**Product**
An automated liquid handling workstation: a benchtop robot that moves small liquid volumes between plates, tubes and reservoirs.

**Who needs it**
Biology labs that fill 96-well plates by hand and want the work done unattended.

**Goals**
- At least ten plate positions, all within reach, loaded by hand from above.
- Serve single wells with 1 to 200 µl, and columns of eight with 1 to 20 µl. Switch between these jobs without an operator.
- Have at least a tenth more air than the largest dose, to blow out the tip.
- Land a tip within 0.5 mm of a well's centre.
- Carry a fitted tip over labware 120 mm high, and reach the floor of a plate.

**Must fit**
- SBS plates, 127.76 x 85.48 mm, wells at 9 mm pitch.
- Disposable 200 µl tips: 51 mm long, bore 5.2 mm narrowing 0.07 mm per mm. Eight need up to 120 N to press on.
- C13 mains lead, 100 to 240 V; USB B data lead.

**Limits**
- 1,400 mm wide, 600 mm deep, 750 mm high, moving parts included.
- 50 kg, for two people to lift.
- Room at 15 to 30 °C. Surfaces are wiped with 70% ethanol, and deck spills must stay away from the mains.

**Safety**
- IEC 61010-1; metal panels around the mains are earthed.
- A stop control at the front edge needs no more than 8 N. Motion must not restart by itself.
- A power cut must not let anything fall.

**Business**
- 300 a year, at a middle price.
- The maker builds laboratory instruments. It has no welding shop, and it cannot injection mould anything longer than 400 mm.

---

**What the brief comes down to**

Three loads and distances size the machine. Pressing on eight tips pushes the tool up with 120 N, wherever the tips stand. The tool must cover every well of at least ten plates. A hanging tip must pass over everything on the deck, including any tools parked there.

**Two rows of six**

I place twelve sites at 140 mm pitch in two rows 157 mm apart: eleven for plates, one for a tool rack. Three rows of four would be narrower, but a third row adds 157 mm to a depth of 510 mm and breaks the 600 mm limit.

The wells span 5 x 140 + 99 = 799 mm across and 157 + 63 = 220 mm in depth. Travels of 1,000 and 238 mm cover them. The electronics stand in a column behind the deck, which also carries the rear beam.

**Holding up the bridge**

A bridge fixed only at the rear would leave the front open. At the front end of the travel, though, 120 N acts 338 mm from the rear rail, a rolling moment of 41 N m on a rail 15 mm wide. Give of 0.01 mm across that rail becomes 0.23 mm at the tip.

So a leg carries the front end on one ball bearing, 16 mm across, running in a track. A second guided rail would have to lie exactly parallel to the first. The bearing carries vertical load only, and a slot in the leg lets it be set ±1.25 mm in height. When tips are pressed on, up to 120 x 338 / 392 = 103 N lifts the front end, so a lip over the bearing catches it after 0.8 mm.

The beam is a hollow 6063 extrusion, 68 x 36 mm. With the bridge 217 mm beyond the column, 120 N bends that overhang 120 x 217³ / (3 x 69,000 x 713,000) = 0.01 mm. Twist matters more: until the lip bears, 41 N m turns the overhang by up to 41,000 x 217 / (26,000 x 457,000) = 0.00075 rad, or 0.25 mm at the tip.

The base and its two wings are 10 mm aluminium plate. In steel they would weigh about 20 kg more and take the machine past 60 kg.

**Driving three axes**

Belts drive X and Y. One motor turn moves 40 mm, so a full step of a 200-step motor is 0.2 mm. The same belt on the vertical axis would give 2π x 370 / 40 = 58 N, too little for the tips. A screw with 4 mm lead gives 2π x 370 / 4 x 0.36 = 209 N, taking a cautious 36% efficiency.

The vertical travel is 160 mm. At the top, a tip ends 210.5 mm above the bench, 5.5 mm over the posts of the parked tools. At the bottom it reaches 50.5 mm, below the plate seats at 55 mm.

**One head, several tools**

A head with one and eight channels built in would need a separate plunger drive for each and would carry them all the time. Instead one ram picks tools from the rack, and one bought linear actuator works whichever tool is on.

Two pointed posts on each tool centre it in the ram's foot. Their holes there are countersunk by 1 mm. Plain holes would find a tool up to 1.7 mm off, but one hung by hand into the very corner of its play is 2.0 mm off. The countersinks widen the catch to 2.7 mm, which covers the 0.5 mm allowed in placing as well. A sprung latch then wedges under two hooks with 10 degree ramps and pulls the tool tight. An electromagnet would drop the tool in a power cut. Here a solenoid only releases the latch, so loss of power leaves the tool held.

**Measuring the liquid**

Each channel is a ground stainless piston in a greased O-ring. A single 4 mm size would draw 1 µl in 0.08 mm, about 27 actuator steps. A 2 mm piston takes 0.32 mm, about 106 steps. So there are two sizes: 2 mm draws 20 µl in 6.4 mm, and 4 mm draws 200 µl in 15.9 mm.

The O-ring's 1.5 mm cord sits in a 1.3 mm gap, a squeeze of 13%. A PTFE follower and a spring hold it on its floor when the piston reverses.

The first 18 mm of stroke move air, and the last 4 mm push the ejector. On the eight-channel tool its countersinks deepen outward by 0.3 mm a pair, so tips break loose two at a time. I estimate 87 N for this, against the actuator's 100 N.

**Plates that sit still but lift off**

The holders are ABS with upright guides. Three pegs key each one: a round hole sets the place, a slot sets the angle, and the third only prevents wrong fitting. A magnet in the deck pulls on a magnetic stainless disc in the holder, so no tool is needed to lift it. The front row's springs push the plate against two sides; the rear row's push it back only.

**Making 300 a year without long moulds**

- Base, deck and flat brackets are cut from plate or sheet, and threads are tapped in jigs. Most covers are bent from 1.5 mm 5052 sheet.
- Beam, spine and head frame are extrusions. Each rail gets a milled seat and a ledge.
- Holders, at 3,600 a year, are injection moulded, as are small caps up to about 345 mm long. They need draft, and the caps have 2.5 mm walls.
- The beam's arched cap and the front fascia are over 1.2 m long. The cap is vacuum formed and the fascia routed from sheet.
- The long plastic trims have 0.6 mm of slip at their screws. ABS on aluminium moves 560 x 67e-6 x 15 = 0.56 mm at the farthest screw over the full room range.

Rails, motors, belts, energy chains, power supply, mains inlet and fasteners are bought. With no welding shop, the frame is screwed together.

**Mains, spills and stopping**

Five earth points join the four column panels and the base. A rubber kerb stands behind the front panel's foot. The stop key opens its switch after 1 mm of its 3 mm travel. This is to clear a latch on the controller board, which keeps the motor drivers off until it is armed again. The board's circuit is not in the model yet and has still to be drawn.

**Order of assembly**

Base, wings, feet and deck come first, then the column sides and the beam with its drive. Electrics and covers follow. The bridge goes on next, then the head and ram, then the front track, fascia and cap. Rack, tools and holders come last. Plugs go on the looms after threading.

**Check against the brief**

- Size: met without the guard, still to be checked with it. The machine is 1,235 x 510 x 669 mm. At the left end of travel the head overhangs the covers by about 10 mm.
- Mass: 40.8 kg, met without the guard; to be weighed with it.
- Positions and reach: met. Eleven plates; the closest margin is 3 mm, at the front wells.
- Tall labware: met. A tip clears 155 mm above the seat.
- Blow-out: met. 18 mm displaces 226 µl, 13% over.
- Dose accuracy at 1 µl: to be tested.
- 0.5 mm placing: to be tested. The motor step is 0.2 mm, and rear nests leave 0.34 mm of side play.
- 120 N on tips: the screw has the force; the bridge's movement is to be tested. The tool hangs 86 mm beside the bridge's centre, which twists it with 10 N m, and the front may lift 0.8 mm.
- Power cut: the tool stays latched. The ram is to be tested: its screw alone needs a friction of 0.18 to hold, and below that, as is usual for greased brass, the motor's detent must help. The supplier has to state its torque; if that cannot carry the ram, a brake is needed.
- Stop force: estimated at 5.6 N, to be tested.
- Plates and leads: leads met, the largest plates missed. The nests are 128.1 x 86.1 mm; SBS allows a plate 128.01 mm long within 12.7 mm of its corners, but 128.26 mm farther in, where each nest's rear pair of side guides stands. That pair must move 4 mm back, nearer the corners. This leaves 0.09 mm for the holder's moulding error, so the first holders must be gauged, and their side guides moved apart if plates bind. The inlet is C14 and the socket USB B. The supply takes 100 to 240 V.
- Tips and tool changes: to be tested. The nozzle enters a tip by 7 mm, with 0.04 mm of press. Picking a tool out of the corner of its play has to be tried.
- The rest of IEC 61010-1, earthing, spills, restart after a stop, ethanol on the plastics, and running at 15 and 30 °C: to be tested.
- Guarding under IEC 61010-1: missed. Nothing guards the moving bridge, and the screw can press a nozzle onto a hand with 209 N or more. Before release a clear guard must enclose the deck, with a switch that trips the stop's latch when it is opened; open or shut, it has to fit the 90 mm of depth, 81 mm of height and 9.2 kg still free. Its panels, its hinges and the way it opens for loading from above have still to be worked out, and the model does not have it yet.
- Price: not costed. Many small moulds for 300 machines are the main risk.

I accept two more weak spots. The front rail stands 48 mm above the deck, so plates are lifted over it. The tools do not sense liquid level.

design.py (build123d, millimetres) builds the pieces and their assembly, and ends with product, the parts list, where each made piece names the folder of its shop programs. Its other words: bodies: what moves as one, the first standing still; joins: how the copies of a body hold; joints: a tree, each at 0 in the pose drawn; stops: copies that meet at the end of a range; couples: gears, screws, belts and cables; followers: pushed along until they touch; springs: their two ends; cables: drawn only; order: each copy with the way it comes from, and how far; show: about six seconds of the product at work; bends: pressed aside as the other moves; carries: the load of its use; yearly: how many are made in a year; spec: the ratings, loads, sizes and flows of such a product. Part 1 of 4:

FILE: design.py
"""Open-deck liquid handling workstation: X beam, Y bridge, Z ram and changeable air-displacement tools."""
from collections import namedtuple
from functools import cache
from math import cos, pi, radians, sin, tan

from build123d import *


LEFT, RIGHT, FRONT, BACK, DOWN, UP = (-1, 0, 0), (1, 0, 0), (0, -1, 0), (0, 1, 0), (0, 0, -1), (0, 0, 1)
ON, UNDER = (Align.CENTER, Align.CENTER, Align.MIN), (Align.CENTER, Align.CENTER, Align.MAX)
CUT = Mode.SUBTRACT
WIDTH, FRONT_Y, BACK_Y = 1225, -252, 252
SKIN, WALL, DRAFT = 1.5, 2.5, 1  # cover sheet; wall and draft of the mouldings

# Base and deck
BASE_HALF, BASE_FRONT, BASE_Z, BASE_TOP, DECK_TOP = 283, -242, 36, 46, 49
WING_X, WING_HALF, WING_BACK = 350, 66.5, 222
DECK_HALF, WING_DECK_HALF, DECK_FRONT, DECK_BACK = 272, 62, -204, 116
BEARER_YS, BEARER_LENGTH, BEARER_W, BEARER_H, FOOT_X, FOOT_H, FOOT_STUD = (-185, 190), 820, 25, 20, 395, 12, 20
PORT_D, PORTS, WING_PORTS = 25, [(x, y) for x in (-217, 217) for y in (-81, -8)], [(-33, -65), (33, -27)]
SITE_PITCH, ROW_YS = 140, (-142, 15)
SITE_XS = [SITE_PITCH * (k - 2.5) for k in range(6)]
PEGS, PEG_D, PEG_L = [(-45, -20), (45, -20), (0, 18)], 6, 8  # three pegs key each holder
MAGNET_D, KEEPER_D = 12, 16  # a magnet in the deck holds each holder down by a steel disc
STRIP_X, STRIP_LENGTH = 20, 294
LEAD_X, LEAD_Y = 20, 160  # the stop switch's lead under the base

# Holders: SBS nest for plates of 127.76 x 85.48
NEST_X, NEST_Y, PLATE_L, PLATE_W, PLATE_R, PLATE_H, WELL_PITCH = 64.05, 43.05, 127.76, 85.48, 3.2, 14.35, 9
HOLDER_HALF, HOLDER_H, HOLDER_WALL, GUIDE_H = 69.8, 6, 3, 22
CLIP_T, CLIP_W, CLIP_X, CLIP_Y, CLIP_HOLES = 0.5, 6, -43, -49.5, (8, 15)
CORNER_CLIP_HOLES, TARGET_AT = [(9.5, -0.5), (14, 4)], (44, 29)

# Column and beam covers
FACE_Y, COLUMN_TOP, COLUMN_T, COLUMN_FLANGE, PANEL_HALF = 136, 351, 2, 34, 264
COLUMN_SCREW_X, CLINCH_D, KERB_W, KERB_H = 272, 5.4, 6, 5
EARTH_PAD, TOOTHED_T, TAG_T, FLANGE_NUT_H = 16, 0.5, 0.8, 4.6  # each earth point is a pad masked from the paint
COVER_Z, COVER_BACK, COVER_END_Z, COVER_MID_Z = 337.5, 212, 487, 522
ARCH_Z, ARCH_END_Z, ARCH_MID_Z, ARCH_WALL = 478, 509, 555, 2
SLEEVE_D, SLEEVE_L, WASHER_T = 6, 3, 0.8  # the arch's screws tighten on sleeves
SLIP = 0.6  # the long plastic trims grow and shrink by this much each way at their screws
RIB_L, RIB_D, RIB_H, RIB_Z, BAR_L, BAR_D, BAR_H = 1200, 18, 20, 465, 1160, 5, 12  # stiffeners behind the beam's cover and the slot plate
SLOT_PLATE_HALF, SLOT_PLATE_TOP, TRAY_X, SLOTS = 586, 406, 435, [(392, 405, 557), (364, 372.5, 553)]  # from z, to z, half length
FAN_AT, INLET_AT, USB_AT, EARTH_AT = (194, 290), (215, 105), (215, 185), (170, 100)  # y, z on the column's left side
SUPPLY_AT, BOARD_AT, BOARD_L, BOARD_W, BOARD_T, BOARD_LIFT = (-110, 130), (90, 230), 170, 110, 1.6, 12
BOARD_HOLES = [(x * (BOARD_L / 2 - 5), y * (BOARD_W / 2 - 5)) for x in (-1, 0, 1) for y in (-1, 1)]
SOCKETS = {name: (-48 + 32 * k, 46) for k, name in enumerate(("X motor", "Y motor", "Z motor", "Plunger"))} | {"Supply plus": (-76, -17), "Supply minus": (-76, -22), "USB": (-38, -12), "Plunger home": (68, -22)}
SOCKETS |= {name: (16 * k, -46) for k, name in zip((-4, -3, -2, -1, 1, 2, 3, 4), ("Fan", "Solenoid", "Stop", "Lamp", "Tag", "X home", "Y home", "Z home"))}

# Mains switch, from its rocker's pivot. In each pole a sprung plunger tips a contact blade over its fulcrum
ROCKER_Y, ROCKER_Z, ROCKER_TILT, ROCKER_HEEL, ROCKER_LOW, TRUNNION_D = 14, 2, 9, 8.2, 3, 1.2
POLE_YS, CHAMBER_HALF, CHAMBER_DEPTH, STEM_L, FULCRUM = (-3.5, 3.5), 6.5, 16, 9.5, 13
BLADE_L, BLADE_W, BLADE_T, BLADE_TILT, CONTACT_X = 12, 3.6, 0.6, 18, 5
CLICK_D, CLICK_L, CLICK_TRAVEL, CLICK_SPRING_D, CLICK_WIRE, CLICK_SPRING_L = 3, 4, 1, 2.8, 0.3, 7
CLICK_R = (FULCRUM * cos(radians(BLADE_TILT)) - BLADE_T - CLICK_D / 2) / cos(radians(ROCKER_TILT + BLADE_TILT))  # to the centre of the plunger's nose

# Front rail
FASCIA_TOP, FASCIA_END_Z, FASCIA_MID_Z, CAP_TOP, CAP_FRONT, CAP_BACK = 82, 50, 9, 97, -250.5, -229.5
TRACK_LENGTH, TRACK_TOP, TRACK_WEB, TRACK_FLOOR, TRACK_BACK, ROLLER_D, ROLLER_SET = 1200, 91, 4, 51, -208, 16, 1.25
KEY_Z, KEY_L, KEY_W, KEY_PROUD, KEY_TRAVEL, KEY_SPRING_X = 30, 64, 24, 4, 3, 20
SWITCH_T, SWITCH_TRAVEL = 6.4, 3
KEY_H = BASE_FRONT - FRONT_Y - KEY_TRAVEL + KEY_PROUD
KEY_SPRING_L = KEY_H - WALL + KEY_TRAVEL

# The axes share one kit. Its x runs along the rail, y up, z out of the rail's seat
RAIL_Z, SEAT, RAIL_PITCH, CARRIAGE_H, CARRIAGE_L, CARRIAGE_HOLES = 382, 26.5, 40, 16, 58.8, 12.5
BEAM_LOW, BEAM_HIGH, BEAM_D, BEAM_LENGTH, SPINE_BACK = COLUMN_TOP - RAIL_Z, 37, 36, 1210, 117
X_HALF, Y_HALF, Z_HALF, Z_UP = 500, 119, 80, 20
X_RAIL, Y_RAIL, Z_RAIL, RAIL_W, LEDGE_W, LEDGE_H = 1080, 300, 220, 15, 3, 1.5  # each rail lies on a milled seat, against a ledge
X_PULLEY, Y_PULLEY, PULLEY_Y, BELT_Z, BELT_W, PULLEY_R, BELT_T, BELT_TURN = 540, 158, 60, 9, 6, 6.11, 0.63, 40
BELT_BACK = PULLEY_Y - PULLEY_R - BELT_T
MOUNT_T, MOUNT_Y, NEMA17, NEMA17_HOLES, NEMA11_HOLES, PILOT_D = 4, 23, 42.3, 15.5, 11.5, 22
SADDLE_HALF, SADDLE_WEB, SADDLE_TOP, POST_X, POSTS = 28, 23, SEAT + 3, 22.5, [(16.5, 11), (-13.75, 7)]  # posts: y, height
GROOVE_W, GROOVE_Z = BAR_H + 4, SEAT - SKIN - BAR_D - 1.5  # the saddle passes the slot plate's bar
BUMPER_D, BUMPER_Y, SENSOR_Y, Z_LEAD, Z_STARTS, Z_MOTOR_L, LOCK_T = 12, -14, 21.5, 4, 2, 40, 0.8
LOOM_X, LOOM_Y, LOOM_Z = 4, 35, RAIL_Z + POSTS[0][0]  # the looms pass the middle of the upper slots
LOOM_SLEEVE_D, LOOM_SLEEVE_WALL, LOOM_SLEEVE_L, LOOM_HOLE, SENSOR_HOLE_X = 10, 0.75, 14, 10.2, 20
CHAIN_Z, CHAIN_R, CHAIN_END, CHAIN_LINK, CHAIN_WALL, TOW_T = -22, 18, 7.5, 10, 1.5, 2  # an energy chain carries the loom along each axis

# Bridge, about its own middle in x
BRIDGE_X, BRIDGE_HALF, BRIDGE_Z, BRIDGE_TOP, NOSE_Y, Y_MID = -392, 32, 340, 484, -242, -57
BRIDGE_BACK, SPINE_X = FACE_Y + SEAT - SADDLE_TOP, SEAT - BRIDGE_HALF
LEG_FRONT, LEG_BACK = -226, -216
LEG_Z, LEG_TOP, ROOT_T, HOOD_SEAM = 53, 476, 8, 430
INLAY_HALF, INLAY_Z, INLAY_H, LENS_Z, LENS_TOP, CROWN_H, CROWN_END, LAMP_X = 24, 365, 3, 448, 475, 10, 100, 4
NOSE_H, CROWN_L = LEG_FRONT - NOSE_Y, CROWN_END - INLAY_HALF - NOSE_Y

# Head, about the tool's axis
HEAD_Y, HEAD_HALF, HEAD_LEFT, HEAD_SEAM, HEAD_TOP, STEP_TOP = 35, 57, -26, 642, 659, 648
FRAME_RIGHT, FRAME_SEAT, FRAME_STEP, FRAME_RIB, FRAME_HALF = 51, 39, 37, 27, 47
HEAD_X = BRIDGE_X + SPINE_X - SADDLE_TOP - FRAME_RIGHT
SHIELD_HALF, SHIELD_Z = 45, 345
Z_MID, Z_MOTOR, Z_SCREW, Z_CHAIN_AT = 462, 612, 185, (32, 430)

# Ram, from its underside
RAM_Z, RAM_HALF, RAM_LEFT, RAM_PLATE, RAM_RIGHT, RAM_SKIRT, RAM_TOP = 320, 46, -22, 17, FRAME_SEAT - CARRIAGE_H, 175, 262
FOOT_T, SHELF_Z, SHELF_T, SHELF_YS, NUT_SHELF_HALF, NUT_SHELF_TOP, ROD_D, ROD_GAP = 8, 33, 8, (1 - RAM_HALF, 38), 21, RAM_TOP - 3, 5, 1
LATCH_T, LATCH_TRAVEL, LATCH_SPARE, LATCH_GUIDES, SOLENOID_X, SOLENOID_Y, SOLENOID_Z = 2, 2.8, 1.5, (-12, 14), -13.5, -31, SHELF_Z - 8
LATCH_SPRING_L, LATCH_SPRING_D, LIGHT_WIRE = -SOLENOID_Y - 15, 7.6, 0.5

# Rack and tools; a tool is measured from its top face
RACK_Y, RACK_HALF, RACK_T, RACK_TOP, RACK_PITCH, RACK_GAP, RACK_PIN_Z = 26, 67, 6, 175, 28, 47.5, 116
RACK_PLAY, HANGER_SLEEVE = 1.3, 3  # a tool parks this far off its place, each way
TOOL_Z, TOOL_W, TOOL_L, TOOL_H, TOP_T, HANGER_Z = 185, 25, 92, 74, 4, -13
TOOL_POST_Y, TOOL_POST_D, TOOL_POST_H, HOOK_YS, HOOK_W, HOOK_NOSE, HOOK_H, TAG_X = 41, 5, 20, (-27, 27), 6, 4, 16, -9
COLLAR_D, COLLAR_SEAT, HOOK_RAMP, HOOK_BITE, EJECT_LAG, TIP_R = 7.5, -2, 10, 2.2, 0.3, 3.5
CORE_W, CORE_L, BLOCK_TOP, YOKE_T, BUTTON_H, RETAINER_T, EJECTOR_T = 21.6, 71.6, -37, 7, 3.5, 2, 3
STROKE, EJECT, PISTON_L, NOZZLE_SEAT, NOZZLE_L = 22, 4, 42, 4.5, 11.5
SEAL_CORD, SEAL_GAP, SEAL_H, FOLLOWER_H, GLAND_SPRING_L = 1.5, 1.3, 1.7, 1.5, 4.5  # the greased ring, squeezed 13% and so SEAL_H high, is held on its floor by a sprung follower
GUIDES, GUIDE_L, GUIDE_BORE, EJECTOR_RODS = [(6.5, 18), (-6.5, -18)], 69, 3.97, [(-6.5, 27), (6.5, -27)]
PLUNGER_SEAT, EJECTOR_SEAT, SPRING_D, SPRING_WIRE, STRONG_WIRE = -64, -52, 5.8, 0.6, 0.7  # eight seals take the stronger springs
YOKE_Z = -TOP_T - YOKE_T
EJECTOR_HEAD = YOKE_Z - STROKE + EJECT - 3  # the yoke meets these heads near the end of its stroke
EIGHT, ONE = tuple(WELL_PITCH * (k - 3.5) for k in range(8)), (0,)  # channels along y
SMALL, LARGE = 2, 4
FOLLOWER_D, FOLLOWER_WALL, GLAND_WIRE = {SMALL: 4.4, LARGE: 6.4}, 1, {SMALL: 0.45, LARGE: 0.6}
TIP_SEAT, TIP_L, WELL_DEPTH = 7, 51, 11
SMALL_PORT, LARGE_PORT, GLAND_Z, PRESS, BOND = 8, 13, BLOCK_TOP - GLAND_SPRING_L - FOLLOWER_H - SEAL_H, 0.02, 0.03


def frame(at, x_dir, z_dir):
    return Location(Plane(at, x_dir, z_dir))


def sites(way, points):
    return [Location(Plane(p, z_dir=way)) for p in points]


def square(half):
    return [(a, b) for a in (-half, half) for b in (-half, half)]


def rail_holes(length):
    count = (length - 12) // RAIL_PITCH + 1
    return [RAIL_PITCH * (k - (count - 1) / 2) for k in range(count)]


HERE, BRIDGE, HEAD = Location(), Pos(BRIDGE_X, 0, 0), Pos(HEAD_X, HEAD_Y, 0)
RAM = HEAD * Pos(0, 0, RAM_Z)
X_AXIS = frame((0, FACE_Y + SEAT, RAIL_Z), RIGHT, FRONT)
Y_AXIS = BRIDGE * frame((SPINE_X, Y_MID, RAIL_Z), FRONT, LEFT)
Z_AXIS = HEAD * frame((FRAME_SEAT, 0, Z_MID), UP, LEFT)
SLIDES = [X_AXIS * Pos(BRIDGE_X, 0, 0), Y_AXIS * Pos(Y_MID - HEAD_Y, 0, 0), Z_AXIS * Pos(Z_HALF - Z_UP, 0, 0)]
MOTORS = [X_AXIS * Pos(X_PULLEY, PULLEY_Y, 0), Y_AXIS * Pos(-Y_PULLEY, PULLEY_Y, 0)]
SET_SCREWS = [frame((0, 7, BELT_Z + 8), RIGHT, BACK), frame((7.5, 0, BELT_Z + 8), UP, RIGHT)]  # the first bears on the flat
IDLERS = [X_AXIS * Pos(-X_PULLEY, PULLEY_Y, 0), Y_AXIS * Pos(Y_PULLEY, PULLEY_Y, 0)]
SENSORS = [X_AXIS * Pos(20 - X_HALF, SENSOR_Y, 0), Y_AXIS * Pos(10 - Y_HALF, SENSOR_Y, 0), Z_AXIS * Pos(Z_HALF, SENSOR_Y, 0)]
BUMPERS = [axis * Pos(side * (half + CARRIAGE_L / 2 + BUMPER_D / 2), BUMPER_Y, 0) for axis, half in ((X_AXIS, X_HALF), (Y_AXIS, Y_HALF), (Z_AXIS, Z_HALF)) for side in (-1, 1)]
WINGS = [Pos(x, 0, 0) for x in (-WING_X, WING_X)]
FEET = [Pos(x, y, FOOT_H) for y in BEARER_YS for x in (-FOOT_X, FOOT_X)]
GREY_SITES = [Pos(x, ROW_YS[0], DECK_TOP) for x in SITE_XS] + [Pos(354, 141, BASE_TOP + PEG_L)]  # the last is a spare, standing on its pegs
BLACK_SITES = [Pos(x, ROW_YS[1], DECK_TOP) for x in SITE_XS[1:]]
MAGNETS = [Pos(x, y, BASE_TOP) for y in ROW_YS for x in SITE_XS]
SEATED = Pos(NEST_X - PLATE_L / 2, NEST_Y - PLATE_W / 2, HOLDER_H)  # a plate against the back and right guides
CORNER = SEATED * Pos(PLATE_R - PLATE_L / 2, PLATE_R - PLATE_W / 2) * Rot(0, 0, -45) * Pos(0, -PLATE_R)  # its front left corner, y toward it
WELL_PLATE = GREY_SITES[2] * SEATED
RACK = Pos(SITE_XS[0], RACK_Y, 0)
RACK_XS = [RACK_PITCH * (k - 2) for k in range(5)]
RACK_SIDES = [RACK * Rot(0, 0, turn) for turn in (0, 180)]
TOOLS = [RACK * Pos(x, 0, TOOL_Z) for x in RACK_XS[::2]] + [RAM]  # the one in use is left of the bridge
CHANNELS = [tool * Pos(0, y, 0) for tool, ys in zip(TOOLS, (EIGHT, ONE, ONE, ONE)) for y in ys]
TIP = RAM * Pos(0, 0, TIP_SEAT - TOOL_H - NOZZLE_L)
FAN = frame((COLUMN_T - BASE_HALF, *FAN_AT), BACK, RIGHT)
INLET, USB = (frame((-BASE_HALF, *at), FRONT, LEFT) for at in (INLET_AT, USB_AT))
PIVOT = Pos(0, ROCKER_Y, ROCKER_Z)
ROCKER = INLET * PIVOT * Rot(0, -ROCKER_TILT, 0)
CLICKS = [ROCKER * Pos(0, y, CLICK_L - CLICK_R) for y in POLE_YS]
BLADES = [INLET * PIVOT * Location((0, y, -FULCRUM), (0, BLADE_TILT, 0)) for y in POLE_YS]
# Earth points inside the left side, the back, the right side, the front and the base. The incoming earth has the first tag and its own nut
EARTHS = [frame((COLUMN_T - BASE_HALF, *EARTH_AT), BACK, RIGHT), frame((-220, BACK_Y - COLUMN_T, 150), RIGHT, FRONT), frame((BASE_HALF - COLUMN_T, EARTH_AT[0], 200), FRONT, LEFT),
          frame((-100, FACE_Y + SKIN, BASE_TOP + 11), LEFT, BACK), Pos(-200, 160, BASE_TOP)]
EARTH_STUDS = [e * Pos(0, 0, -t) for e, t in zip(EARTHS, (COLUMN_T, COLUMN_T, COLUMN_T, SKIN))]
EARTH_TAGS = [e * Pos(0, 0, TOOTHED_T) for e in EARTHS] + [EARTHS[0] * Location((0, 0, TOOTHED_T + FLANGE_NUT_H + k * TAG_T), (0, 0, 60 * k)) for k in range(1, 6)]
SUPPLY = frame((SUPPLY_AT[0], BACK_Y - COLUMN_T, SUPPLY_AT[1]), LEFT, FRONT)
BOARD = frame((BOARD_AT[0], BACK_Y - BOARD_LIFT, BOARD_AT[1]), RIGHT, FRONT)
KEY = frame((0, BASE_FRONT - KEY_TRAVEL, KEY_Z), RIGHT, FRONT)
SWITCH = frame((2.5, BASE_FRONT + 14, BASE_Z - 3), RIGHT, DOWN)
ROLLER = BRIDGE * frame((0, LEG_FRONT, TRACK_FLOOR + ROLLER_D / 2), RIGHT, FRONT)
NOSE = BRIDGE * frame((0, LEG_FRONT, 0), RIGHT, FRONT)
LAMP = NOSE * Pos(LAMP_X, (LENS_Z + LENS_TOP) / 2, 0)
CROWN = BRIDGE * frame((0, CROWN_END - INLAY_HALF, BRIDGE_TOP), LEFT, UP)
LOOM_SLEEVES = [Pos(LEAD_X, LEAD_Y, BASE_Z - 2), *[slide * Pos(x, POSTS[0][0], SADDLE_TOP + ROOT_T - LOOM_SLEEVE_L) for slide, x in zip(SLIDES, (LOOM_X, -LOOM_Y))],
                Y_AXIS * frame((-30, BEAM_HIGH + 2 - LOOM_SLEEVE_L, CHAIN_Z), RIGHT, BACK)]
# A chain's place is its fixed end, at mid travel, with x toward the bend; its other end stands at x = at, and its bend comes no nearer than spare
Chain = namedtuple("Chain", "place height width radius half spare at")
CHAINS = [Chain(X_AXIS * frame((0, BEAM_HIGH, CHAIN_Z), LEFT, BACK), 15, 22, CHAIN_R, X_HALF, CHAIN_LINK, -BRIDGE_X),
          Chain(Y_AXIS * frame((0, BEAM_HIGH, CHAIN_Z), RIGHT, BACK), 15, 22, CHAIN_R, Y_HALF, CHAIN_LINK, Y_MID - HEAD_Y),
          Chain(HEAD * frame((FRAME_SEAT, *Z_CHAIN_AT), UP, LEFT), 8, 11, (FRAME_SEAT - RAM_PLATE) / 2, Z_HALF, 22, Z_HALF - Z_UP)]
CHAIN_ENDS = [end for c in CHAINS for end in (c.place, c.place * Pos(c.at, 0, 2 * c.radius))]
LID, DOME = HEAD * Pos(0, 0, HEAD_SEAM), HEAD * Pos(HEAD_LEFT, 0, HEAD_TOP)

# Screws. A place is where the head bears, with z toward the head; each of the frames has all the places.
# Those in metal on the drives, the roller, the latch and the tools go in with threadlocker, which is not listed as a join
Screws = namedtuple("Screws", "kind d length places frames")
CAP, BUTTON, SUNK, TAPPING = "ISO4762", "ISO7380", "ISO10642", "TAPPING"
PITCH = {2: 0.4, 2.5: 0.45, 3: 0.5, 4: 0.7, 5: 0.8, 8: 1.25}
CLEARANCE = {2: 2.4, 2.2: 2.5, 2.5: 2.9, 2.9: 3.3, 3: 3.4, 4: 4.5, 5: 5.5}
MOTOR_THREAD = {2.5: 2.5, 3: 4.5}  # depth in NEMA 11 and 17
HEADS = {CAP: {2: (3.8, 2), 2.5: (4.5, 2.5), 3: (5.5, 3), 4: (7, 4), 5: (8.5, 5)}, BUTTON: {3: (5.7, 1.65), 4: (7.6, 2.2)}, TAPPING: {2.2: (4.2, 1.8), 2.9: (5.5, 2.4)}}


def screws(kind, d, length, way, points, frames=(HERE,)):
    return Screws(kind, d, length, sites(way, points), frames)


def on_axis(axis, points):
    return [(axis * Pos(p)).position for p in points]


LONG_SPACERS = sites(FRONT, [(x, FACE_Y + SEAT, z) for x, z in ((-597, 412), (574, 412), (-573, 367), (573, 367))]) + sites(LEFT, on_axis(Y_AXIS, [(x, -26, 0) for x in (-140, 0, 115)]))
SHORT_SPACERS = sites(BACK, [(x, FACE_Y + SEAT + BEAM_D, z) for x in (-480, 0, 480) for z in (367, 400)]) + sites(DOWN, [(x, 180, COLUMN_TOP) for x in (-545, -325, 325, 545)])
LONG_SPACER, SHORT_SPACER = 25, 12
SCREWS = {
    "Base screw": screws(SUNK, 5, 20, UP, [(x, y, BASE_TOP) for x in (-260, -60, 60, 260) for y in BEARER_YS]),
    "Wing screw": screws(SUNK, 5, 20, UP, [(x, y, BASE_TOP) for x in (-25, 25) for y in BEARER_YS], WINGS),
    "Deck screw": screws(SUNK, 3, 10, UP, [(x, y, DECK_TOP) for x in (-235, 235) for y in (-165, 40)]),
    "Wing deck screw": screws(SUNK, 3, 10, UP, [(x, y, DECK_TOP) for x in (-25, 25) for y in (-165, 40)], WINGS),
    "Column screw": screws(CAP, 5, 10, UP, [(x, y, BASE_TOP + COLUMN_T) for x in (-COLUMN_SCREW_X, COLUMN_SCREW_X) for y in (158, 236)]),
    "Beam screw": screws(CAP, 5, 10, DOWN, [(x, y, COLUMN_TOP - COLUMN_T) for x in (-COLUMN_SCREW_X, COLUMN_SCREW_X) for y in (173, 189)]),
    "Panel screw": screws(BUTTON, 4, 6, FRONT, [(x, FACE_Y, z) for x in (-257, 257) for z in (124, 276)]),
    "Back screw": screws(BUTTON, 4, 8, BACK, [(x, BACK_Y, z) for x in (-257, 257) for z in (70, 220, 330)]),
    "Supply screw": screws(BUTTON, 3, 4, DOWN, [(x, y, -COLUMN_T) for x in (-58.5, 58.5) for y in (-38.5, 38.5)], [SUPPLY]),
    "Board screw": screws(BUTTON, 3, 6, UP, [(x, y, BOARD_T) for x, y in BOARD_HOLES], [BOARD]),
    "Fan screw": screws(BUTTON, 4, 35, DOWN, [(x, y, -COLUMN_T) for x, y in square(25)], [FAN]),
    "Socket screw": screws(BUTTON, 3, 6, UP, [(x, 0, 0) for x in (-14, 14)], [USB]),
    "Base earth screw": screws(BUTTON, 4, 20, DOWN, [EARTHS[4].position + Vector(0, 0, BASE_Z - BASE_TOP)]),
    "X rail screw": screws(CAP, 3, 10, UP, [(x, 0, 5.5) for x in rail_holes(X_RAIL)], [X_AXIS]),
    "Y rail screw": screws(CAP, 3, 10, UP, [(x, 0, 5.5) for x in rail_holes(Y_RAIL)], [Y_AXIS]),
    "Z rail screw": screws(CAP, 3, 10, UP, [(x, 0, 5.5) for x in rail_holes(Z_RAIL)], [Z_AXIS]),
    "Chain screw": screws(BUTTON, 3, 6, UP, [(x, 0, CHAIN_WALL) for x in (-3.5, 3.5)], CHAIN_ENDS),
    "Sensor screw": screws(CAP, 2.5, 12, UP, [(x, 0, 7) for x in (-9, 9)], SENSORS),
    "Motor screw": screws(BUTTON, 3, 8, UP, [(x, y, MOUNT_T) for x, y in square(NEMA17_HOLES)], MOTORS),
    "Mount screw": screws(CAP, 4, 10, UP, [(x, MOUNT_Y - PULLEY_Y, MOUNT_T) for x in (-12, 12)], MOTORS),
    "X tension screw": screws(CAP, 4, 10, UP, [(x, MOUNT_Y - PULLEY_Y, MOUNT_T) for x in (12, 28)], IDLERS[:1]),
    "Y tension screw": screws(CAP, 4, 10, UP, [(x, MOUNT_Y - PULLEY_Y, MOUNT_T) for x in (-12, -28)], IDLERS[1:]),
    "Saddle screw": screws(CAP, 3, 8, UP, [(x, y, CARRIAGE_H + 4.5) for x, y in square(CARRIAGE_HOLES)], SLIDES[:2]),
    "Clamp screw": screws(CAP, 3, 12, BACK, [(x, BELT_BACK + 5 + TOW_T, 19.5) for x in (-8, 8)], SLIDES[:2]),
    "Post screw": screws(CAP, 4, 16, UP, [(x, y, SADDLE_TOP + ROOT_T) for x in (-POST_X, POST_X) for y, _ in POSTS], SLIDES[:2]),
    "Cover screw": Screws(BUTTON, 3, 6, [p * Pos(0, 0, LONG_SPACER + SKIN) for p in LONG_SPACERS] + [p * Pos(0, 0, SHORT_SPACER + SKIN) for p in SHORT_SPACERS], [HERE]),
    "Arch screw": screws(BUTTON, 3, 10, BACK, [(x, COVER_BACK, ARCH_Z + 7) for x in (-540, -180, 180, 540)]),
    "Track screw": screws(SUNK, 4, 12, UP, [(x, TRACK_BACK - 8, TRACK_FLOOR) for x in (-WING_X, -240, -80, 80, 240, WING_X)]),
    "Fascia screw": screws(TAPPING, 2.9, 12, BACK, [(x, BASE_FRONT + TRACK_WEB, 76) for x in range(-560, 561, 224)]),
    "Cap screw": screws(BUTTON, 3, 12, BACK, [(x, CAP_BACK, 87) for x in (-540, -180, 180, 540)]),
    "Bracket screw": screws(CAP, 3, 10, DOWN, [(x, BASE_FRONT + 14, BASE_Z - 3) for x in (-25, 25)]),
    "Switch screw": screws(CAP, 2, 10, UP, [(x, 0, SWITCH_T) for x in (-4.75, 4.75)], [SWITCH]),
    "Spine screw": screws(SUNK, 5, 16, DOWN, [(SPINE_X + x, y, COLUMN_TOP - ROOT_T) for x in (11, 26) for y in (83, 110)], [BRIDGE]),
    "Leg screw": screws(SUNK, 5, 20, FRONT, [(SPINE_X + BEAM_D / 2, LEG_FRONT, RAIL_Z + y) for y in (BEAM_LOW + 5, BEAM_HIGH - 5)], [BRIDGE]),
    "Roller screw": screws(CAP, 5, 25, UP, [(0, 0, 6)], [ROLLER]),
    "Nose screw": screws(TAPPING, 2.9, 19, BACK, [(x, LEG_BACK, 435) for x in (4, 20)], [BRIDGE]),
    "Crown screw": screws(TAPPING, 2.9, 8, DOWN, [(0, y, BRIDGE_TOP - SKIN) for y in (-190, -60, 60)], [BRIDGE]),
    "Hood screw": Screws(BUTTON, 3, 8, sites(RIGHT, [(BRIDGE_HALF, (LEG_FRONT + LEG_BACK) / 2, 424)]) + sites(LEFT, [(-BRIDGE_HALF, BRIDGE_BACK - ROOT_T / 2, HOOD_SEAM + 7)]), [BRIDGE]),
    "Z bracket screw": screws(CAP, 4, 12, LEFT, [(FRAME_SEAT - 5, y, Z_MOTOR + 15) for y in (-27, 27)], [HEAD]),
    "Z motor screw": screws(CAP, 3, 8, DOWN, [(x, y, Z_MOTOR - 5) for x, y in square(NEMA17_HOLES)], [HEAD]),
    "Housing screw": screws(BUTTON, 3, 8, BACK, [((FRAME_RIB + FRAME_STEP) / 2, HEAD_HALF, z) for z in (370, 490, 610)], [HEAD]),
    "Lid screw": screws(TAPPING, 2.9, 9.5, BACK, [(x, HEAD_HALF, HEAD_SEAM - 6) for x in (-12, 14)], [HEAD]),
    "Dome screw": screws(TAPPING, 2.9, 9.5, DOWN, [(HEAD_LEFT + 9, y, HEAD_TOP - WALL) for y in (-10, 10)], [HEAD]),
    "Ram screw": screws(BUTTON, 3, 10, UP, [(x, y, FRAME_SEAT - RAM_PLATE + LOCK_T) for x, y in square(CARRIAGE_HOLES)], SLIDES[2:]),
    "Foot screw": screws(SUNK, 3, 16, DOWN, [(RAM_PLATE + 3, y, 0) for y in (-34, 0, 34)], [RAM]),
    "Shelf screw": screws(SUNK, 4, 16, RIGHT, [(RAM_RIGHT, y, SHELF_Z + SHELF_T / 2) for y in (-30, 30)], [RAM]),
    "Nut shelf screw": screws(SUNK, 4, 16, RIGHT, [(RAM_RIGHT, y, NUT_SHELF_TOP - SHELF_T / 2) for y in (-14, 14)], [RAM]),
    "Nut screw": screws(CAP, 3, 10, UP, [(0, y, NUT_SHELF_TOP + 3.5) for y in (-8, 8)], [RAM]),
    "Actuator screw": screws(CAP, 2.5, 10, DOWN, [(x, y, SHELF_Z) for x, y in square(NEMA11_HOLES)], [RAM]),
    "Solenoid screw": screws(CAP, 3, 10, UP, [(SOLENOID_X, SOLENOID_Y + y, SHELF_Z + SHELF_T + LOCK_T) for y in (-7.5, 7.5)], [RAM]),
    "Latch screw": screws(CAP, 3, 6, BACK, [(SOLENOID_X, LATCH_T, SOLENOID_Z)], [RAM]),
    "Skirt screw": Screws(BUTTON, 3, 6, [p for side in (-1, 1) for p in sites((0, side, 0), [(RAM_PLATE + 3, side * (RAM_HALF + 1), z) for z in (60, 160)])], [RAM]),
    "Rack screw": screws(SUNK, 3, 12, DOWN, [(x, -RACK_GAP - RACK_T / 2, DECK_TOP) for x in (-42, -14, 14, 42)], RACK_SIDES),
    "Hook screw": screws(SUNK, 3, 8, DOWN, [(0, y, -TOP_T) for y in HOOK_YS], TOOLS),
    "Retainer screw": screws(BUTTON, 3, 8, UP, [(x, y, BLOCK_TOP + RETAINER_T) for x, y in ((-6.5, 9), (6.5, -9))], TOOLS),
    "Ejector screw": screws(CAP, 3, 45, UP, [(x, y, EJECTOR_HEAD) for x, y in EJECTOR_RODS], TOOLS),
    "Block screw": Screws(SUNK, 3, 16, [p for side in (-1, 1) for p in sites((0, side, 0), [(side * 6.5, side * TOOL_L / 2, -55)])], TOOLS),
    "Hanger screw": Screws(CAP, 3, 10, [p for side in (-1, 1) for p in sites((0, side, 0), [(0, side * (TOOL_L / 2 + HANGER_SLEEVE), HANGER_Z)])], TOOLS),
    "Grey clip screw": screws(TAPPING, 2.2, 5, UP, on_axis(CORNER, [(x, y, CLIP_T) for x, y in CORNER_CLIP_HOLES]), GREY_SITES),
    "Black clip screw": screws(TAPPING, 2.2, 5, UP, [(CLIP_X - x, CLIP_Y, HOLDER_H + CLIP_T) for x in CLIP_HOLES], BLACK_SITES),
}

CLINCHES = [p * Location((0, 0, -t - COLUMN_T), (180, 0, 0)) for name, t in (("Panel screw", SKIN), ("Back screw", COLUMN_T)) for p in SCREWS[name].places]


# Features that many pieces share; those that return nothing work on the piece that is being built.
def block(x0, x1, y0, y1, z0, z1, mode=Mode.ADD):
    with Locations(((x0 + x1) / 2, (y0 + y1) / 2, (z0 + z1) / 2)):
        Box(abs(x1 - x0), abs(y1 - y0), abs(z1 - z0), mode=mode)


def rod(d, z0, z1, points=((0, 0),), mode=Mode.ADD):
    with Locations(*[(x, y, z0) for x, y in points]):
        Cylinder(d / 2, z1 - z0, align=ON, mode=mode)


def bore(places, d, depth):
    with Locations(*places):
        Cylinder(d / 2, depth, align=UNDER, mode=CUT)


def thread(places, d, depth):
    bore(places, d, depth)
    bore(places, d - PITCH[d], depth + 2 * PITCH[d])


def places(name, own=None):
    """Where these screws sit: in their own frame, or all of them as seen from the frame own."""
    s = SCREWS[name]
    return s.places if own is None else [own.inverse() * f * p for f in s.frames for p in s.places]


def clear(*names, own=None, counterbore=0):
    for name in names:
        s, at = SCREWS[name], places(name, own)
        bore(at, CLEARANCE[s.d], s.length)
        if s.kind == SUNK:
            with Locations(*at):
                Cone(0, 1.12 * s.d, 1.12 * s.d, align=UNDER, mode=CUT)
        if counterbore:
            bore([p * Pos(0, 0, counterbore) for p in at], HEADS[CAP][s.d][0] + 1, counterbore)


def tap(*names, own=None, more=0):
    for name in names:
        s, at = SCREWS[name], places(name, own)
        if s.kind == TAPPING:
            bore(at, round(0.78 * s.d, 1), s.length + 0.8 + more)
        else:
            thread(at, s.d, s.length + 1.5 * PITCH[s.d] + more)


def folded(plane, points, start, end, t=SKIN, radius=None):
    """Sheet bent along points, its middle line on plane, from start to end along the plane's normal."""
    with BuildPart() as sheet:
        with BuildSketch(plane.offset(start)):
            with BuildLine():
                FilletPolyline(*points, radius=(radius or t) + t / 2)
            trace(line_width=t)
        extrude(amount=end - start, dir=plane.z_dir)
    return sheet.part


def profile(plane, points, start, end, radius=0):
    """A polygon on plane, drawn out from start to end along the plane's normal."""
    with BuildPart() as bar:
        with BuildSketch(plane.offset(start)) as section:
            Polygon(*points, align=None)
            if radius:
                fillet(section.vertices(), radius)
        extrude(amount=end - start, dir=plane.z_dir)
    return bar.part


def turned(*points):
    """A solid of revolution about z from its outline (radius, z)."""
    with BuildPart() as solid:
        with BuildSketch(Plane.XZ):
            Polygon(*points, align=None)
        revolve(axis=Axis.Z)
    return solid.part


def arched(half, straight_z, end_z, mid_z, y0, y1):
    """A wall across x with one straight and one arched edge."""
    with BuildPart() as wall:
        with BuildSketch(Plane.XZ.offset(-y0)):
            with BuildLine():
                Polyline((-half, end_z), (-half, straight_z), (half, straight_z), (half, end_z))
                ThreePointArc((half, end_z), (0, mid_z), (-half, end_z))
            make_face()
        extrude(amount=y1 - y0, dir=BACK)
    return wall.part


def segment(half, height):
    """The crowned section of the grey trims."""
    with BuildSketch() as section:
        with BuildLine():
            ThreePointArc((-half, 1), (0, height), (half, 1))
            Polyline((half, 1), (half, 0), (-half, 0), (-half, 1))
        make_face()
    return section.sketch


def swelling(half, height, length, rounded=True):
    """A trim of that section from y = 0 to length, which runs out in a dome behind y = 0."""
    with BuildPart() as solid:
        extrude(Plane.XZ * segment(half, height), length, dir=BACK)
        if rounded:
            with BuildSketch(Plane.XZ):
                add(segment(half, height))
                split(bisect_by=Plane.YZ)
            revolve(axis=-Axis.Z, revolution_arc=180)
    return solid.part


def bosses(name, own, height):
    """Drafted bosses that stand on z = 0 under the ceiling of a moulding, for these screws."""
    with Locations(*[(p.position.X, p.position.Y, 0) for p in places(name, own)]):
        Cone(3, 3.3, height, align=ON)


# Base and deck
def peg_holes(xs):
    return [(x + u, y + v) for x in xs for y in ROW_YS for u, v in PEGS]


def make_base():
    with BuildPart() as base:
        add(profile(Plane.XY, [(-BASE_HALF, BASE_FRONT), (BASE_HALF, BASE_FRONT), (BASE_HALF, BACK_Y), (-BASE_HALF, BACK_Y)], BASE_Z, BASE_TOP, 3))
        rod(PORT_D, BASE_Z, BASE_TOP, PORTS, CUT)
        rod(PEG_D + 1, BASE_Z, BASE_TOP, peg_holes(SITE_XS[1:-1]), CUT)
        rod(LOOM_HOLE, BASE_Z, BASE_TOP, [(LEAD_X, LEAD_Y)], CUT)
        rod(CLEARANCE[3], BASE_Z, BASE_TOP, [(p.position.X, p.position.Y) for p in places("Switch screw", HERE)], CUT)  # room for their tips
        clear("Base screw", "Base earth screw")
        tap("Deck screw", "Column screw", "Track screw", "Bracket screw", more=4)
    return base.part


def make_wing():
    with BuildPart() as wing:
        add(profile(Plane.XY, [(-WING_HALF, BASE_FRONT), (WING_HALF, BASE_FRONT), (WING_HALF, WING_BACK), (-WING_HALF, WING_BACK)], BASE_Z, BASE_TOP, 6))
        rod(PORT_D, BASE_Z, BASE_TOP, WING_PORTS, CUT)
        rod(PEG_D + 1, BASE_Z, BASE_TOP, peg_holes([0]), CUT)
        clear("Wing screw")
        tap("Wing deck screw", more=4)
        tap("Track screw", own=WINGS[1], more=4)
    return wing.part


def deck_plate(half, ports, xs, fixing):
    with BuildPart() as deck:
        add(profile(Plane.XY, [(-half, DECK_FRONT), (half, DECK_FRONT), (half, DECK_BACK), (-half, DECK_BACK)], BASE_TOP, DECK_TOP, 8))
        rod(PORT_D, BASE_TOP, DECK_TOP, ports, CUT)
        with BuildSketch(Plane.XY.offset(BASE_TOP)):
            with Locations(*[(x, y) for x in xs for y in ROW_YS]):
                Circle(MAGNET_D / 2 + 0.1)
                with Locations(PEGS[0]):
                    Circle(PEG_D / 2 + 0.1)  # sets the place
                with Locations(PEGS[1]):
                    SlotCenterToCenter(1, PEG_D + 0.2)  # sets the angle
                with Locations(PEGS[2]):
                    Circle(PEG_D / 2 + 0.4)  # only keys
        extrude(amount=DECK_TOP - BASE_TOP, mode=CUT)
        clear(fixing)
    return deck.part


def make_deck():
    return deck_plate(DECK_HALF, PORTS, SITE_XS[1:-1], "Deck screw")


def make_wing_deck():
    return deck_plate(WING_DECK_HALF, WING_PORTS, [0], "Wing deck screw")


def make_bearer():
    with BuildPart() as bearer:
        block(-BEARER_LENGTH / 2, BEARER_LENGTH / 2, -BEARER_W / 2, BEARER_W / 2, BASE_Z - BEARER_H, BASE_Z)
        tap("Base screw", "Wing screw", own=Pos(0, BEARER_YS[0], 0))
        rod(8, 0, BASE_Z, [(-FOOT_X, 0), (FOOT_X, 0)], CUT)  # M8 for the feet
        bore(sites(FRONT, [(LEAD_X, -BEARER_W / 2, KEY_Z - 2)]), 7, BEARER_W)
    return bearer.part


def make_strip():
    section = [(0, 0), (0, 14), (-4, 14), (-4, 12), (-6, 12), (-6, 14), (-11, 14), (-11, 0)]
    with BuildPart() as strip:
        add(profile(Plane.YZ, section, -STRIP_LENGTH / 2, STRIP_LENGTH / 2))
        block(-STRIP_LENGTH, STRIP_LENGTH, -9, -2, 2, 10, CUT)
    return strip.part


# Column
def column_side(side):
    """A tray: front and back flanges for the panels, top and bottom ones for the beam and the base."""
    web, lip, t = side * (BASE_HALF - COLUMN_T / 2), side * (BASE_HALF - COLUMN_FLANGE), COLUMN_T
    front, back = FACE_Y + SKIN, BACK_Y - t
    with BuildPart() as tray:
        add(folded(Plane.XY, [(lip, front + t / 2), (web, front + t / 2), (web, back - t / 2), (lip, back - t / 2)], BASE_TOP + 2.5 * t, COLUMN_TOP - 2.5 * t, t))
        add(folded(Plane.XZ, [(lip, BASE_TOP + t / 2), (web, BASE_TOP + t / 2), (web, COLUMN_TOP - t / 2), (lip, COLUMN_TOP - t / 2)], 3 * t - back, -front - 3 * t, t))
        clear("Column screw", "Beam screw")
        bore(places("Panel screw") + places("Back screw"), CLINCH_D, 2 * COLUMN_T)  # M4 clinch nuts
    return tray.part


def make_left_side():
    with BuildPart() as side:
        add(column_side(-1))
        with BuildSketch(Plane(FAN)):
            for y, length in ((0, 54), (7, 52), (14, 46), (21, 32)):
                with Locations((0, y), (0, -y)):
                    SlotOverall(length, 4)
        extrude(amount=-COLUMN_T, mode=CUT)
        with BuildSketch(Plane(INLET)):
            RectangleRounded(27.5, 47.5, 1)  # IEC C14 inlet with switch and fuse
        with BuildSketch(Plane(USB)):
            RectangleRounded(13, 12, 1)  # USB B socket
        extrude(amount=-COLUMN_T, mode=CUT)
        clear("Fan screw", "Socket screw", own=HERE)
        bore([EARTHS[0]], 4, COLUMN_T)  # M4 clinch stud
    return side.part


def make_right_side():
    with BuildPart() as side:
        add(column_side(1))
        with BuildSketch(Plane.YZ.offset(BASE_HALF)):
            with Locations((FAN_AT[0], 130)), GridLocations(1, 8, 1, 12):
                SlotOverall(60, 4)  # air outlet
        extrude(amount=-COLUMN_T, mode=CUT)
        bore([EARTHS[2]], 4, COLUMN_T)  # M4 clinch stud
    return side.part


def make_front_panel():
    top = COLUMN_TOP - 1
    with BuildPart() as panel:
        block(-PANEL_HALF, PANEL_HALF, FACE_Y, FACE_Y + SKIN, BASE_TOP + 1, top)
        block(0, 75, FACE_Y, FACE_Y + SKIN, top - 4, top, CUT)
        clear("Panel screw")
        bore([EARTHS[3]], 4, SKIN)  # M4 clinch stud behind the strip
    return panel.part


def make_back_panel():
    y, z, inner = BACK_Y - COLUMN_T / 2, COLUMN_TOP - COLUMN_T / 2, BASE_HALF - COLUMN_FLANGE - 1
    with BuildPart() as panel:
        add(folded(Plane.YZ, [(y, BASE_TOP + 1), (y, z), (COVER_BACK - SKIN, z)], -inner, inner, COLUMN_T))
        block(-PANEL_HALF, PANEL_HALF, BACK_Y - COLUMN_T, BACK_Y, BASE_TOP + 1, COLUMN_TOP - 7)
        clear("Back screw", "Supply screw", own=HERE)
        bore([EARTHS[1]], 4, COLUMN_T)  # M4 clinch stud
        bore([BOARD * Pos(x, y, 0) for x, y in BOARD_HOLES], 4.2, BOARD_LIFT)  # clinch standoffs
    return panel.part


def make_board():
    with BuildPart() as board:
        Box(BOARD_L, BOARD_W, BOARD_T, align=ON)
        rod(3.2, 0, BOARD_T, BOARD_HOLES, CUT)
    return board.part


# Beam, spine and the kit of their drives
BEAM_SECTION = [(BEAM_LOW, -BEAM_D), (BEAM_HIGH, -BEAM_D), (BEAM_HIGH, 0), (BEAM_LOW, 0)]
BEAM_HOLLOW = [(BEAM_LOW + 10, 5 - BEAM_D), (BEAM_HIGH - 10, 5 - BEAM_D), (BEAM_HIGH - 10, -6), (BEAM_LOW + 10, -6)]


def girder(axis, start, end, k, *fixings):
    with BuildPart() as bar:
        add(profile(Plane.YZ, BEAM_SECTION, start, end))
        add(profile(Plane.YZ, BEAM_HOLLOW, start, end, 1), mode=CUT)
        block(start, end, RAIL_W / 2, RAIL_W / 2 + LEDGE_W, 0, LEDGE_H)
        tap(*fixings, "Chain screw", own=axis, more=2)
        bore([axis.inverse() * SENSORS[k] * Pos(SENSOR_HOLE_X, 0, 0)], 6, 6 if k else BEAM_D)  # the sensor's lead
        thread([axis.inverse() * MOTORS[k] * p for p in places("Mount screw")], 4, 12)
        thread([axis.inverse() * SENSORS[k] * p for p in places("Sensor screw")], 2.5, 14)
        thread([axis.inverse() * p for p in BUMPERS[2 * k:2 * k + 2]], 4, 9)
        thread([axis.inverse() * p for p in (LONG_SPACERS[4:] if k else LONG_SPACERS[:4] + SHORT_SPACERS)], 3, 7)
    return bar.part


def make_beam():
    return girder(X_AXIS, -BEAM_LENGTH / 2, BEAM_LENGTH / 2, 0, "X rail screw", "X tension screw", "Beam screw")


def make_spine():
    with BuildPart() as spine:
        add(girder(Y_AXIS, Y_MID - SPINE_BACK, Y_MID - LEG_BACK, 1, "Y rail screw", "Y tension screw", "Spine screw", "Leg screw"))
        bore([Y_AXIS.inverse() * LOOM_SLEEVES[3] * Pos(0, 0, LOOM_SLEEVE_L)], LOOM_HOLE, LOOM_SLEEVE_L)  # the loom comes up out of the hollow
    return spine.part


def make_motor_plate():
    low = MOUNT_Y - PULLEY_Y - 6
    with BuildPart() as plate:
        add(profile(Plane.XY, [(-21, low), (21, low), (21, 21), (-21, 21)], 0, MOUNT_T, 3))
        rod(PILOT_D + 0.4, 0, MOUNT_T, mode=CUT)
        clear("Motor screw", "Mount screw")
    return plate.part


def make_idler_plate():
    y = MOUNT_Y - PULLEY_Y
    with BuildPart() as plate:
        add(profile(Plane.XY, [(-7, 8), (-7, -20), (3, y - 6), (38, y - 6), (38, y + 7), (7, 8)], 0, MOUNT_T, 3))
        with BuildSketch():
            with Locations(*[(p.position.X, y) for p in places("X tension screw")]):
                SlotCenterToCenter(6, 4.5)  # the belt is tightened along these
        extrude(amount=MOUNT_T, mode=CUT)
        rod(4, 0, MOUNT_T, mode=CUT)  # M4 for the idler's shoulder screw
    return plate.part


def make_saddle():
    """Sits on a carriage; its four posts reach out through the two slots, its shelf carries the belt."""
    with BuildPart() as saddle:
        block(-SADDLE_HALF, SADDLE_HALF, POSTS[1][0] - POSTS[1][1] / 2, BELT_BACK, CARRIAGE_H, SADDLE_WEB)
        block(-SADDLE_HALF, SADDLE_HALF, BELT_BACK - 7, BELT_BACK, BELT_Z - BELT_W / 2, CARRIAGE_H)
        for x in (-POST_X, POST_X):
            for y, height in POSTS:
                block(x - 5.5, x + 5.5, y - height / 2, y + height / 2, SADDLE_WEB, SADDLE_TOP)
        block(-SADDLE_HALF, SADDLE_HALF, -GROOVE_W / 2, GROOVE_W / 2, GROOVE_Z, SADDLE_WEB, CUT)
        clear("Saddle screw", counterbore=3)
        tap("Post screw", more=6)
        tap("Clamp screw")
        with BuildSketch(Plane((LOOM_X, POSTS[0][0] + 5, CARRIAGE_H))):
            SlotCenterToCenter(10, LOOM_SLEEVE_D, rotation=90)  # the loom comes over the carriage
        extrude(amount=SADDLE_WEB - CARRIAGE_H, mode=CUT)
    return saddle.part

def make_belt_clamp():
    with BuildPart() as clamp:
        block(-15, 15, BELT_BACK, BELT_BACK + 5, BELT_Z - BELT_W / 2, SADDLE_WEB)
        block(-15, 15, BELT_BACK, BELT_BACK + BELT_T, 0, BELT_Z + BELT_W / 2 + 2, CUT)
        with BuildSketch(Plane.XZ.offset(-BELT_BACK - BELT_T)):
            with Locations((0, BELT_Z - 1)), GridLocations(2, 1, 14, 1):
                SlotOverall(BELT_W + 5, 1.2, rotation=90)  # takes the teeth of a 2 mm belt
        extrude(amount=-0.8, mode=CUT)
        clear("Clamp screw")
    return clamp.part


def make_tow_arm():
    """Reaches back from the belt clamp, between the belt's runs, and carries the chain's moving end."""
    low, high = BELT_BACK + 5 + TOW_T / 2, BEAM_HIGH + 2 * CHAIN_R - TOW_T / 2
    with BuildPart() as arm:
        add(folded(Plane.YZ, [(low, SADDLE_WEB), (low, -2), (high, -2), (high, CHAIN_Z - CHAINS[0].width / 2)], -8, 8, TOW_T))
        block(-12, 12, low - TOW_T / 2, low + TOW_T / 2, CARRIAGE_H - 1, SADDLE_WEB)
        clear("Clamp screw")
        tap("Chain screw", own=SLIDES[0])
    return arm.part


def make_loom_sleeve():
    """Keeps a loom off the edges of its slot or hole."""
    return make_ring(LOOM_SLEEVE_D - 2 * LOOM_SLEEVE_WALL, LOOM_SLEEVE_D, LOOM_SLEEVE_L)


# Beam covers
def make_beam_cover():
    x, y = WIDTH / 2 - SKIN / 2, FACE_Y + SKIN / 2
    with BuildPart() as cover:
        add(folded(Plane.XY, [(-x, COVER_BACK), (-x, y), (x, y), (x, COVER_BACK)], COVER_Z, COVER_END_Z))
        add(arched(WIDTH / 2 - 8, SLOT_PLATE_TOP, COVER_END_Z, COVER_MID_Z, FACE_Y, FACE_Y + SKIN))
        block(-SLOT_PLATE_HALF - 0.6, SLOT_PLATE_HALF + 0.6, FACE_Y, FACE_Y + SKIN, COVER_Z, SLOT_PLATE_TOP + 0.6, CUT)
        clear("Cover screw")
    return cover.part


def make_cover_rib():
    with BuildPart() as rib:
        Box(RIB_L, RIB_D, RIB_H)
        Box(RIB_L, RIB_D - 2 * SKIN, RIB_H - 2 * SKIN, mode=CUT)
    return rib.part


def make_slot_bar():
    with BuildPart() as bar:
        Box(BAR_L, BAR_D, BAR_H)
    return bar.part


def make_beam_back():
    with BuildPart() as back:
        add(arched(WIDTH / 2 - SKIN - 0.5, COLUMN_TOP + 0.5, COVER_END_Z, COVER_MID_Z, COVER_BACK - SKIN, COVER_BACK))
        clear("Cover screw", "Arch screw")
    return back.part


def make_slot_plate():
    y, z = FACE_Y + SKIN / 2, COLUMN_TOP + 0.5 + SKIN / 2
    with BuildPart() as plate:
        add(folded(Plane.YZ, [(y, SLOT_PLATE_TOP), (y, z), (FACE_Y + SEAT - 1, z)], -SLOT_PLATE_HALF, SLOT_PLATE_HALF))
        (z0, z1, half), (z2, z3, lower_half) = SLOTS
        block(-half, half, FACE_Y, FACE_Y + SKIN, z0, SLOT_PLATE_TOP, CUT)
        block(-lower_half, lower_half, FACE_Y, FACE_Y + SKIN, z2, z3, CUT)
        bore(sites(FRONT, [(546, FACE_Y, 379)]), 5, SKIN)
        clear("Cover screw")
    return plate.part


def make_tray():
    front, back, z = FACE_Y + SKIN / 2, COVER_BACK - SKIN / 2, COVER_Z + SKIN / 2
    with BuildPart() as tray:
        add(folded(Plane.YZ, [(front, COLUMN_TOP - 0.5), (front, z), (back, z), (back, COLUMN_TOP - 0.5)], TRAY_X - SLOT_PLATE_HALF, SLOT_PLATE_HALF - TRAY_X))
        clear("Cover screw", own=Pos(TRAY_X, 0, 0))
    return tray.part


def arch_body(inset, low=ARCH_Z):
    half, depth, draft = WIDTH / 2 - 3, COVER_BACK - FACE_Y - 2 * SKIN - 0.6, 3
    with BuildPart() as body:
        with BuildSketch(Plane((0, (FACE_Y + COVER_BACK) / 2, low))):
            spread = (ARCH_Z - low) * draft * pi / 90 - 2 * inset
            Rectangle(2 * half + spread, depth + spread)
        extrude(amount=ARCH_MID_Z + 5 - low, taper=draft)
        add(arched(WIDTH / 2, low, ARCH_END_Z - inset, ARCH_MID_Z - inset, FACE_Y - 5, COVER_BACK + 5), mode=Mode.INTERSECT)
        fillet(body.edges().filter_by(lambda e: e.bounding_box().max.Z > low + 1), 11 - inset)
    return body.part


def make_arch():
    with BuildPart() as arch:
        add(arch_body(0))
        add(arch_body(ARCH_WALL), mode=CUT)
        bore(places("Arch screw"), SLEEVE_D + 2 * SLIP, SKIN + SLEEVE_L)
    return arch.part


# Front rail
WEB_BACK, LIP_Z = BASE_FRONT + TRACK_WEB, TRACK_FLOOR + ROLLER_D + 0.8  # the lip holds the leg down while tips are pressed on
TRACK_SECTION = [(BASE_FRONT, BASE_TOP), (TRACK_BACK, BASE_TOP), (TRACK_BACK, TRACK_FLOOR), (WEB_BACK, TRACK_FLOOR), (WEB_BACK, LIP_Z), (LEG_FRONT - 2, LIP_Z),
                 (LEG_FRONT - 2, LIP_Z + 4), (WEB_BACK, LIP_Z + 4), (WEB_BACK, TRACK_TOP), (BASE_FRONT, TRACK_TOP)]
CAP_SECTION = [(CAP_FRONT, FASCIA_TOP), (BASE_FRONT - 0.3, FASCIA_TOP), (BASE_FRONT - 0.3, TRACK_TOP + 0.5), (WEB_BACK, TRACK_TOP + 0.5), (WEB_BACK, FASCIA_TOP), (CAP_BACK, FASCIA_TOP),
               (CAP_BACK, CAP_TOP - 1), (CAP_BACK - 1, CAP_TOP), (CAP_FRONT + 1, CAP_TOP), (CAP_FRONT, CAP_TOP - 1)]


def make_track():
    with BuildPart() as track:
        add(profile(Plane.YZ, TRACK_SECTION, -TRACK_LENGTH / 2, TRACK_LENGTH / 2))
        clear("Track screw")
        bore(places("Fascia screw"), 2.9 + 2 * SLIP, TRACK_WEB)
        bore(sites(FRONT, [(BRIDGE_X, BASE_FRONT, ROLLER.position.Z)]), 6, TRACK_WEB)  # for the key that sets the roller
        tap("Cap screw")
    return track.part


def make_rail_cap():
    half = WIDTH / 2
    with BuildPart() as cap:
        add(profile(Plane.YZ, CAP_SECTION, -half, half))
        add(profile(Plane.XY, [(-half, CAP_FRONT), (half, CAP_FRONT), (half, CAP_BACK), (-half, CAP_BACK)], FASCIA_TOP, CAP_TOP, 4), mode=Mode.INTERSECT)
        bore(places("Cap screw"), 3 + 2 * SLIP, CAP_BACK - WEB_BACK)
    return cap.part


def key_outline(grow):
    x, y, end = KEY_L / 2 + grow, KEY_W / 2 + grow, KEY_W / 2 - 3 + grow
    with BuildSketch() as outline:
        with BuildLine():
            for s in (-1, 1):
                ThreePointArc((-x, s * end), (0, s * y), (x, s * end))
                Line((s * x, -end), (s * x, end))
        make_face()
        fillet(outline.vertices(), 3 + grow)
    return outline.sketch


def make_fascia():
    with BuildPart() as fascia:
        add(arched(WIDTH / 2, FASCIA_TOP, FASCIA_END_Z, FASCIA_MID_Z, FRONT_Y, BASE_FRONT))
        fillet(fascia.edges().filter_by(Axis.Y), 3)
        for grow, depth in ((0.4, BASE_FRONT - FRONT_Y), (2.5, KEY_TRAVEL + 2)):
            with BuildSketch(Plane(KEY).offset(-KEY_TRAVEL)):
                add(key_outline(grow))
            extrude(amount=depth, mode=CUT)
        tap("Fascia screw")
    return fascia.part


def key_body(inset):
    return extrude(key_outline(-inset), KEY_H - inset, taper=DRAFT, mode=Mode.PRIVATE)
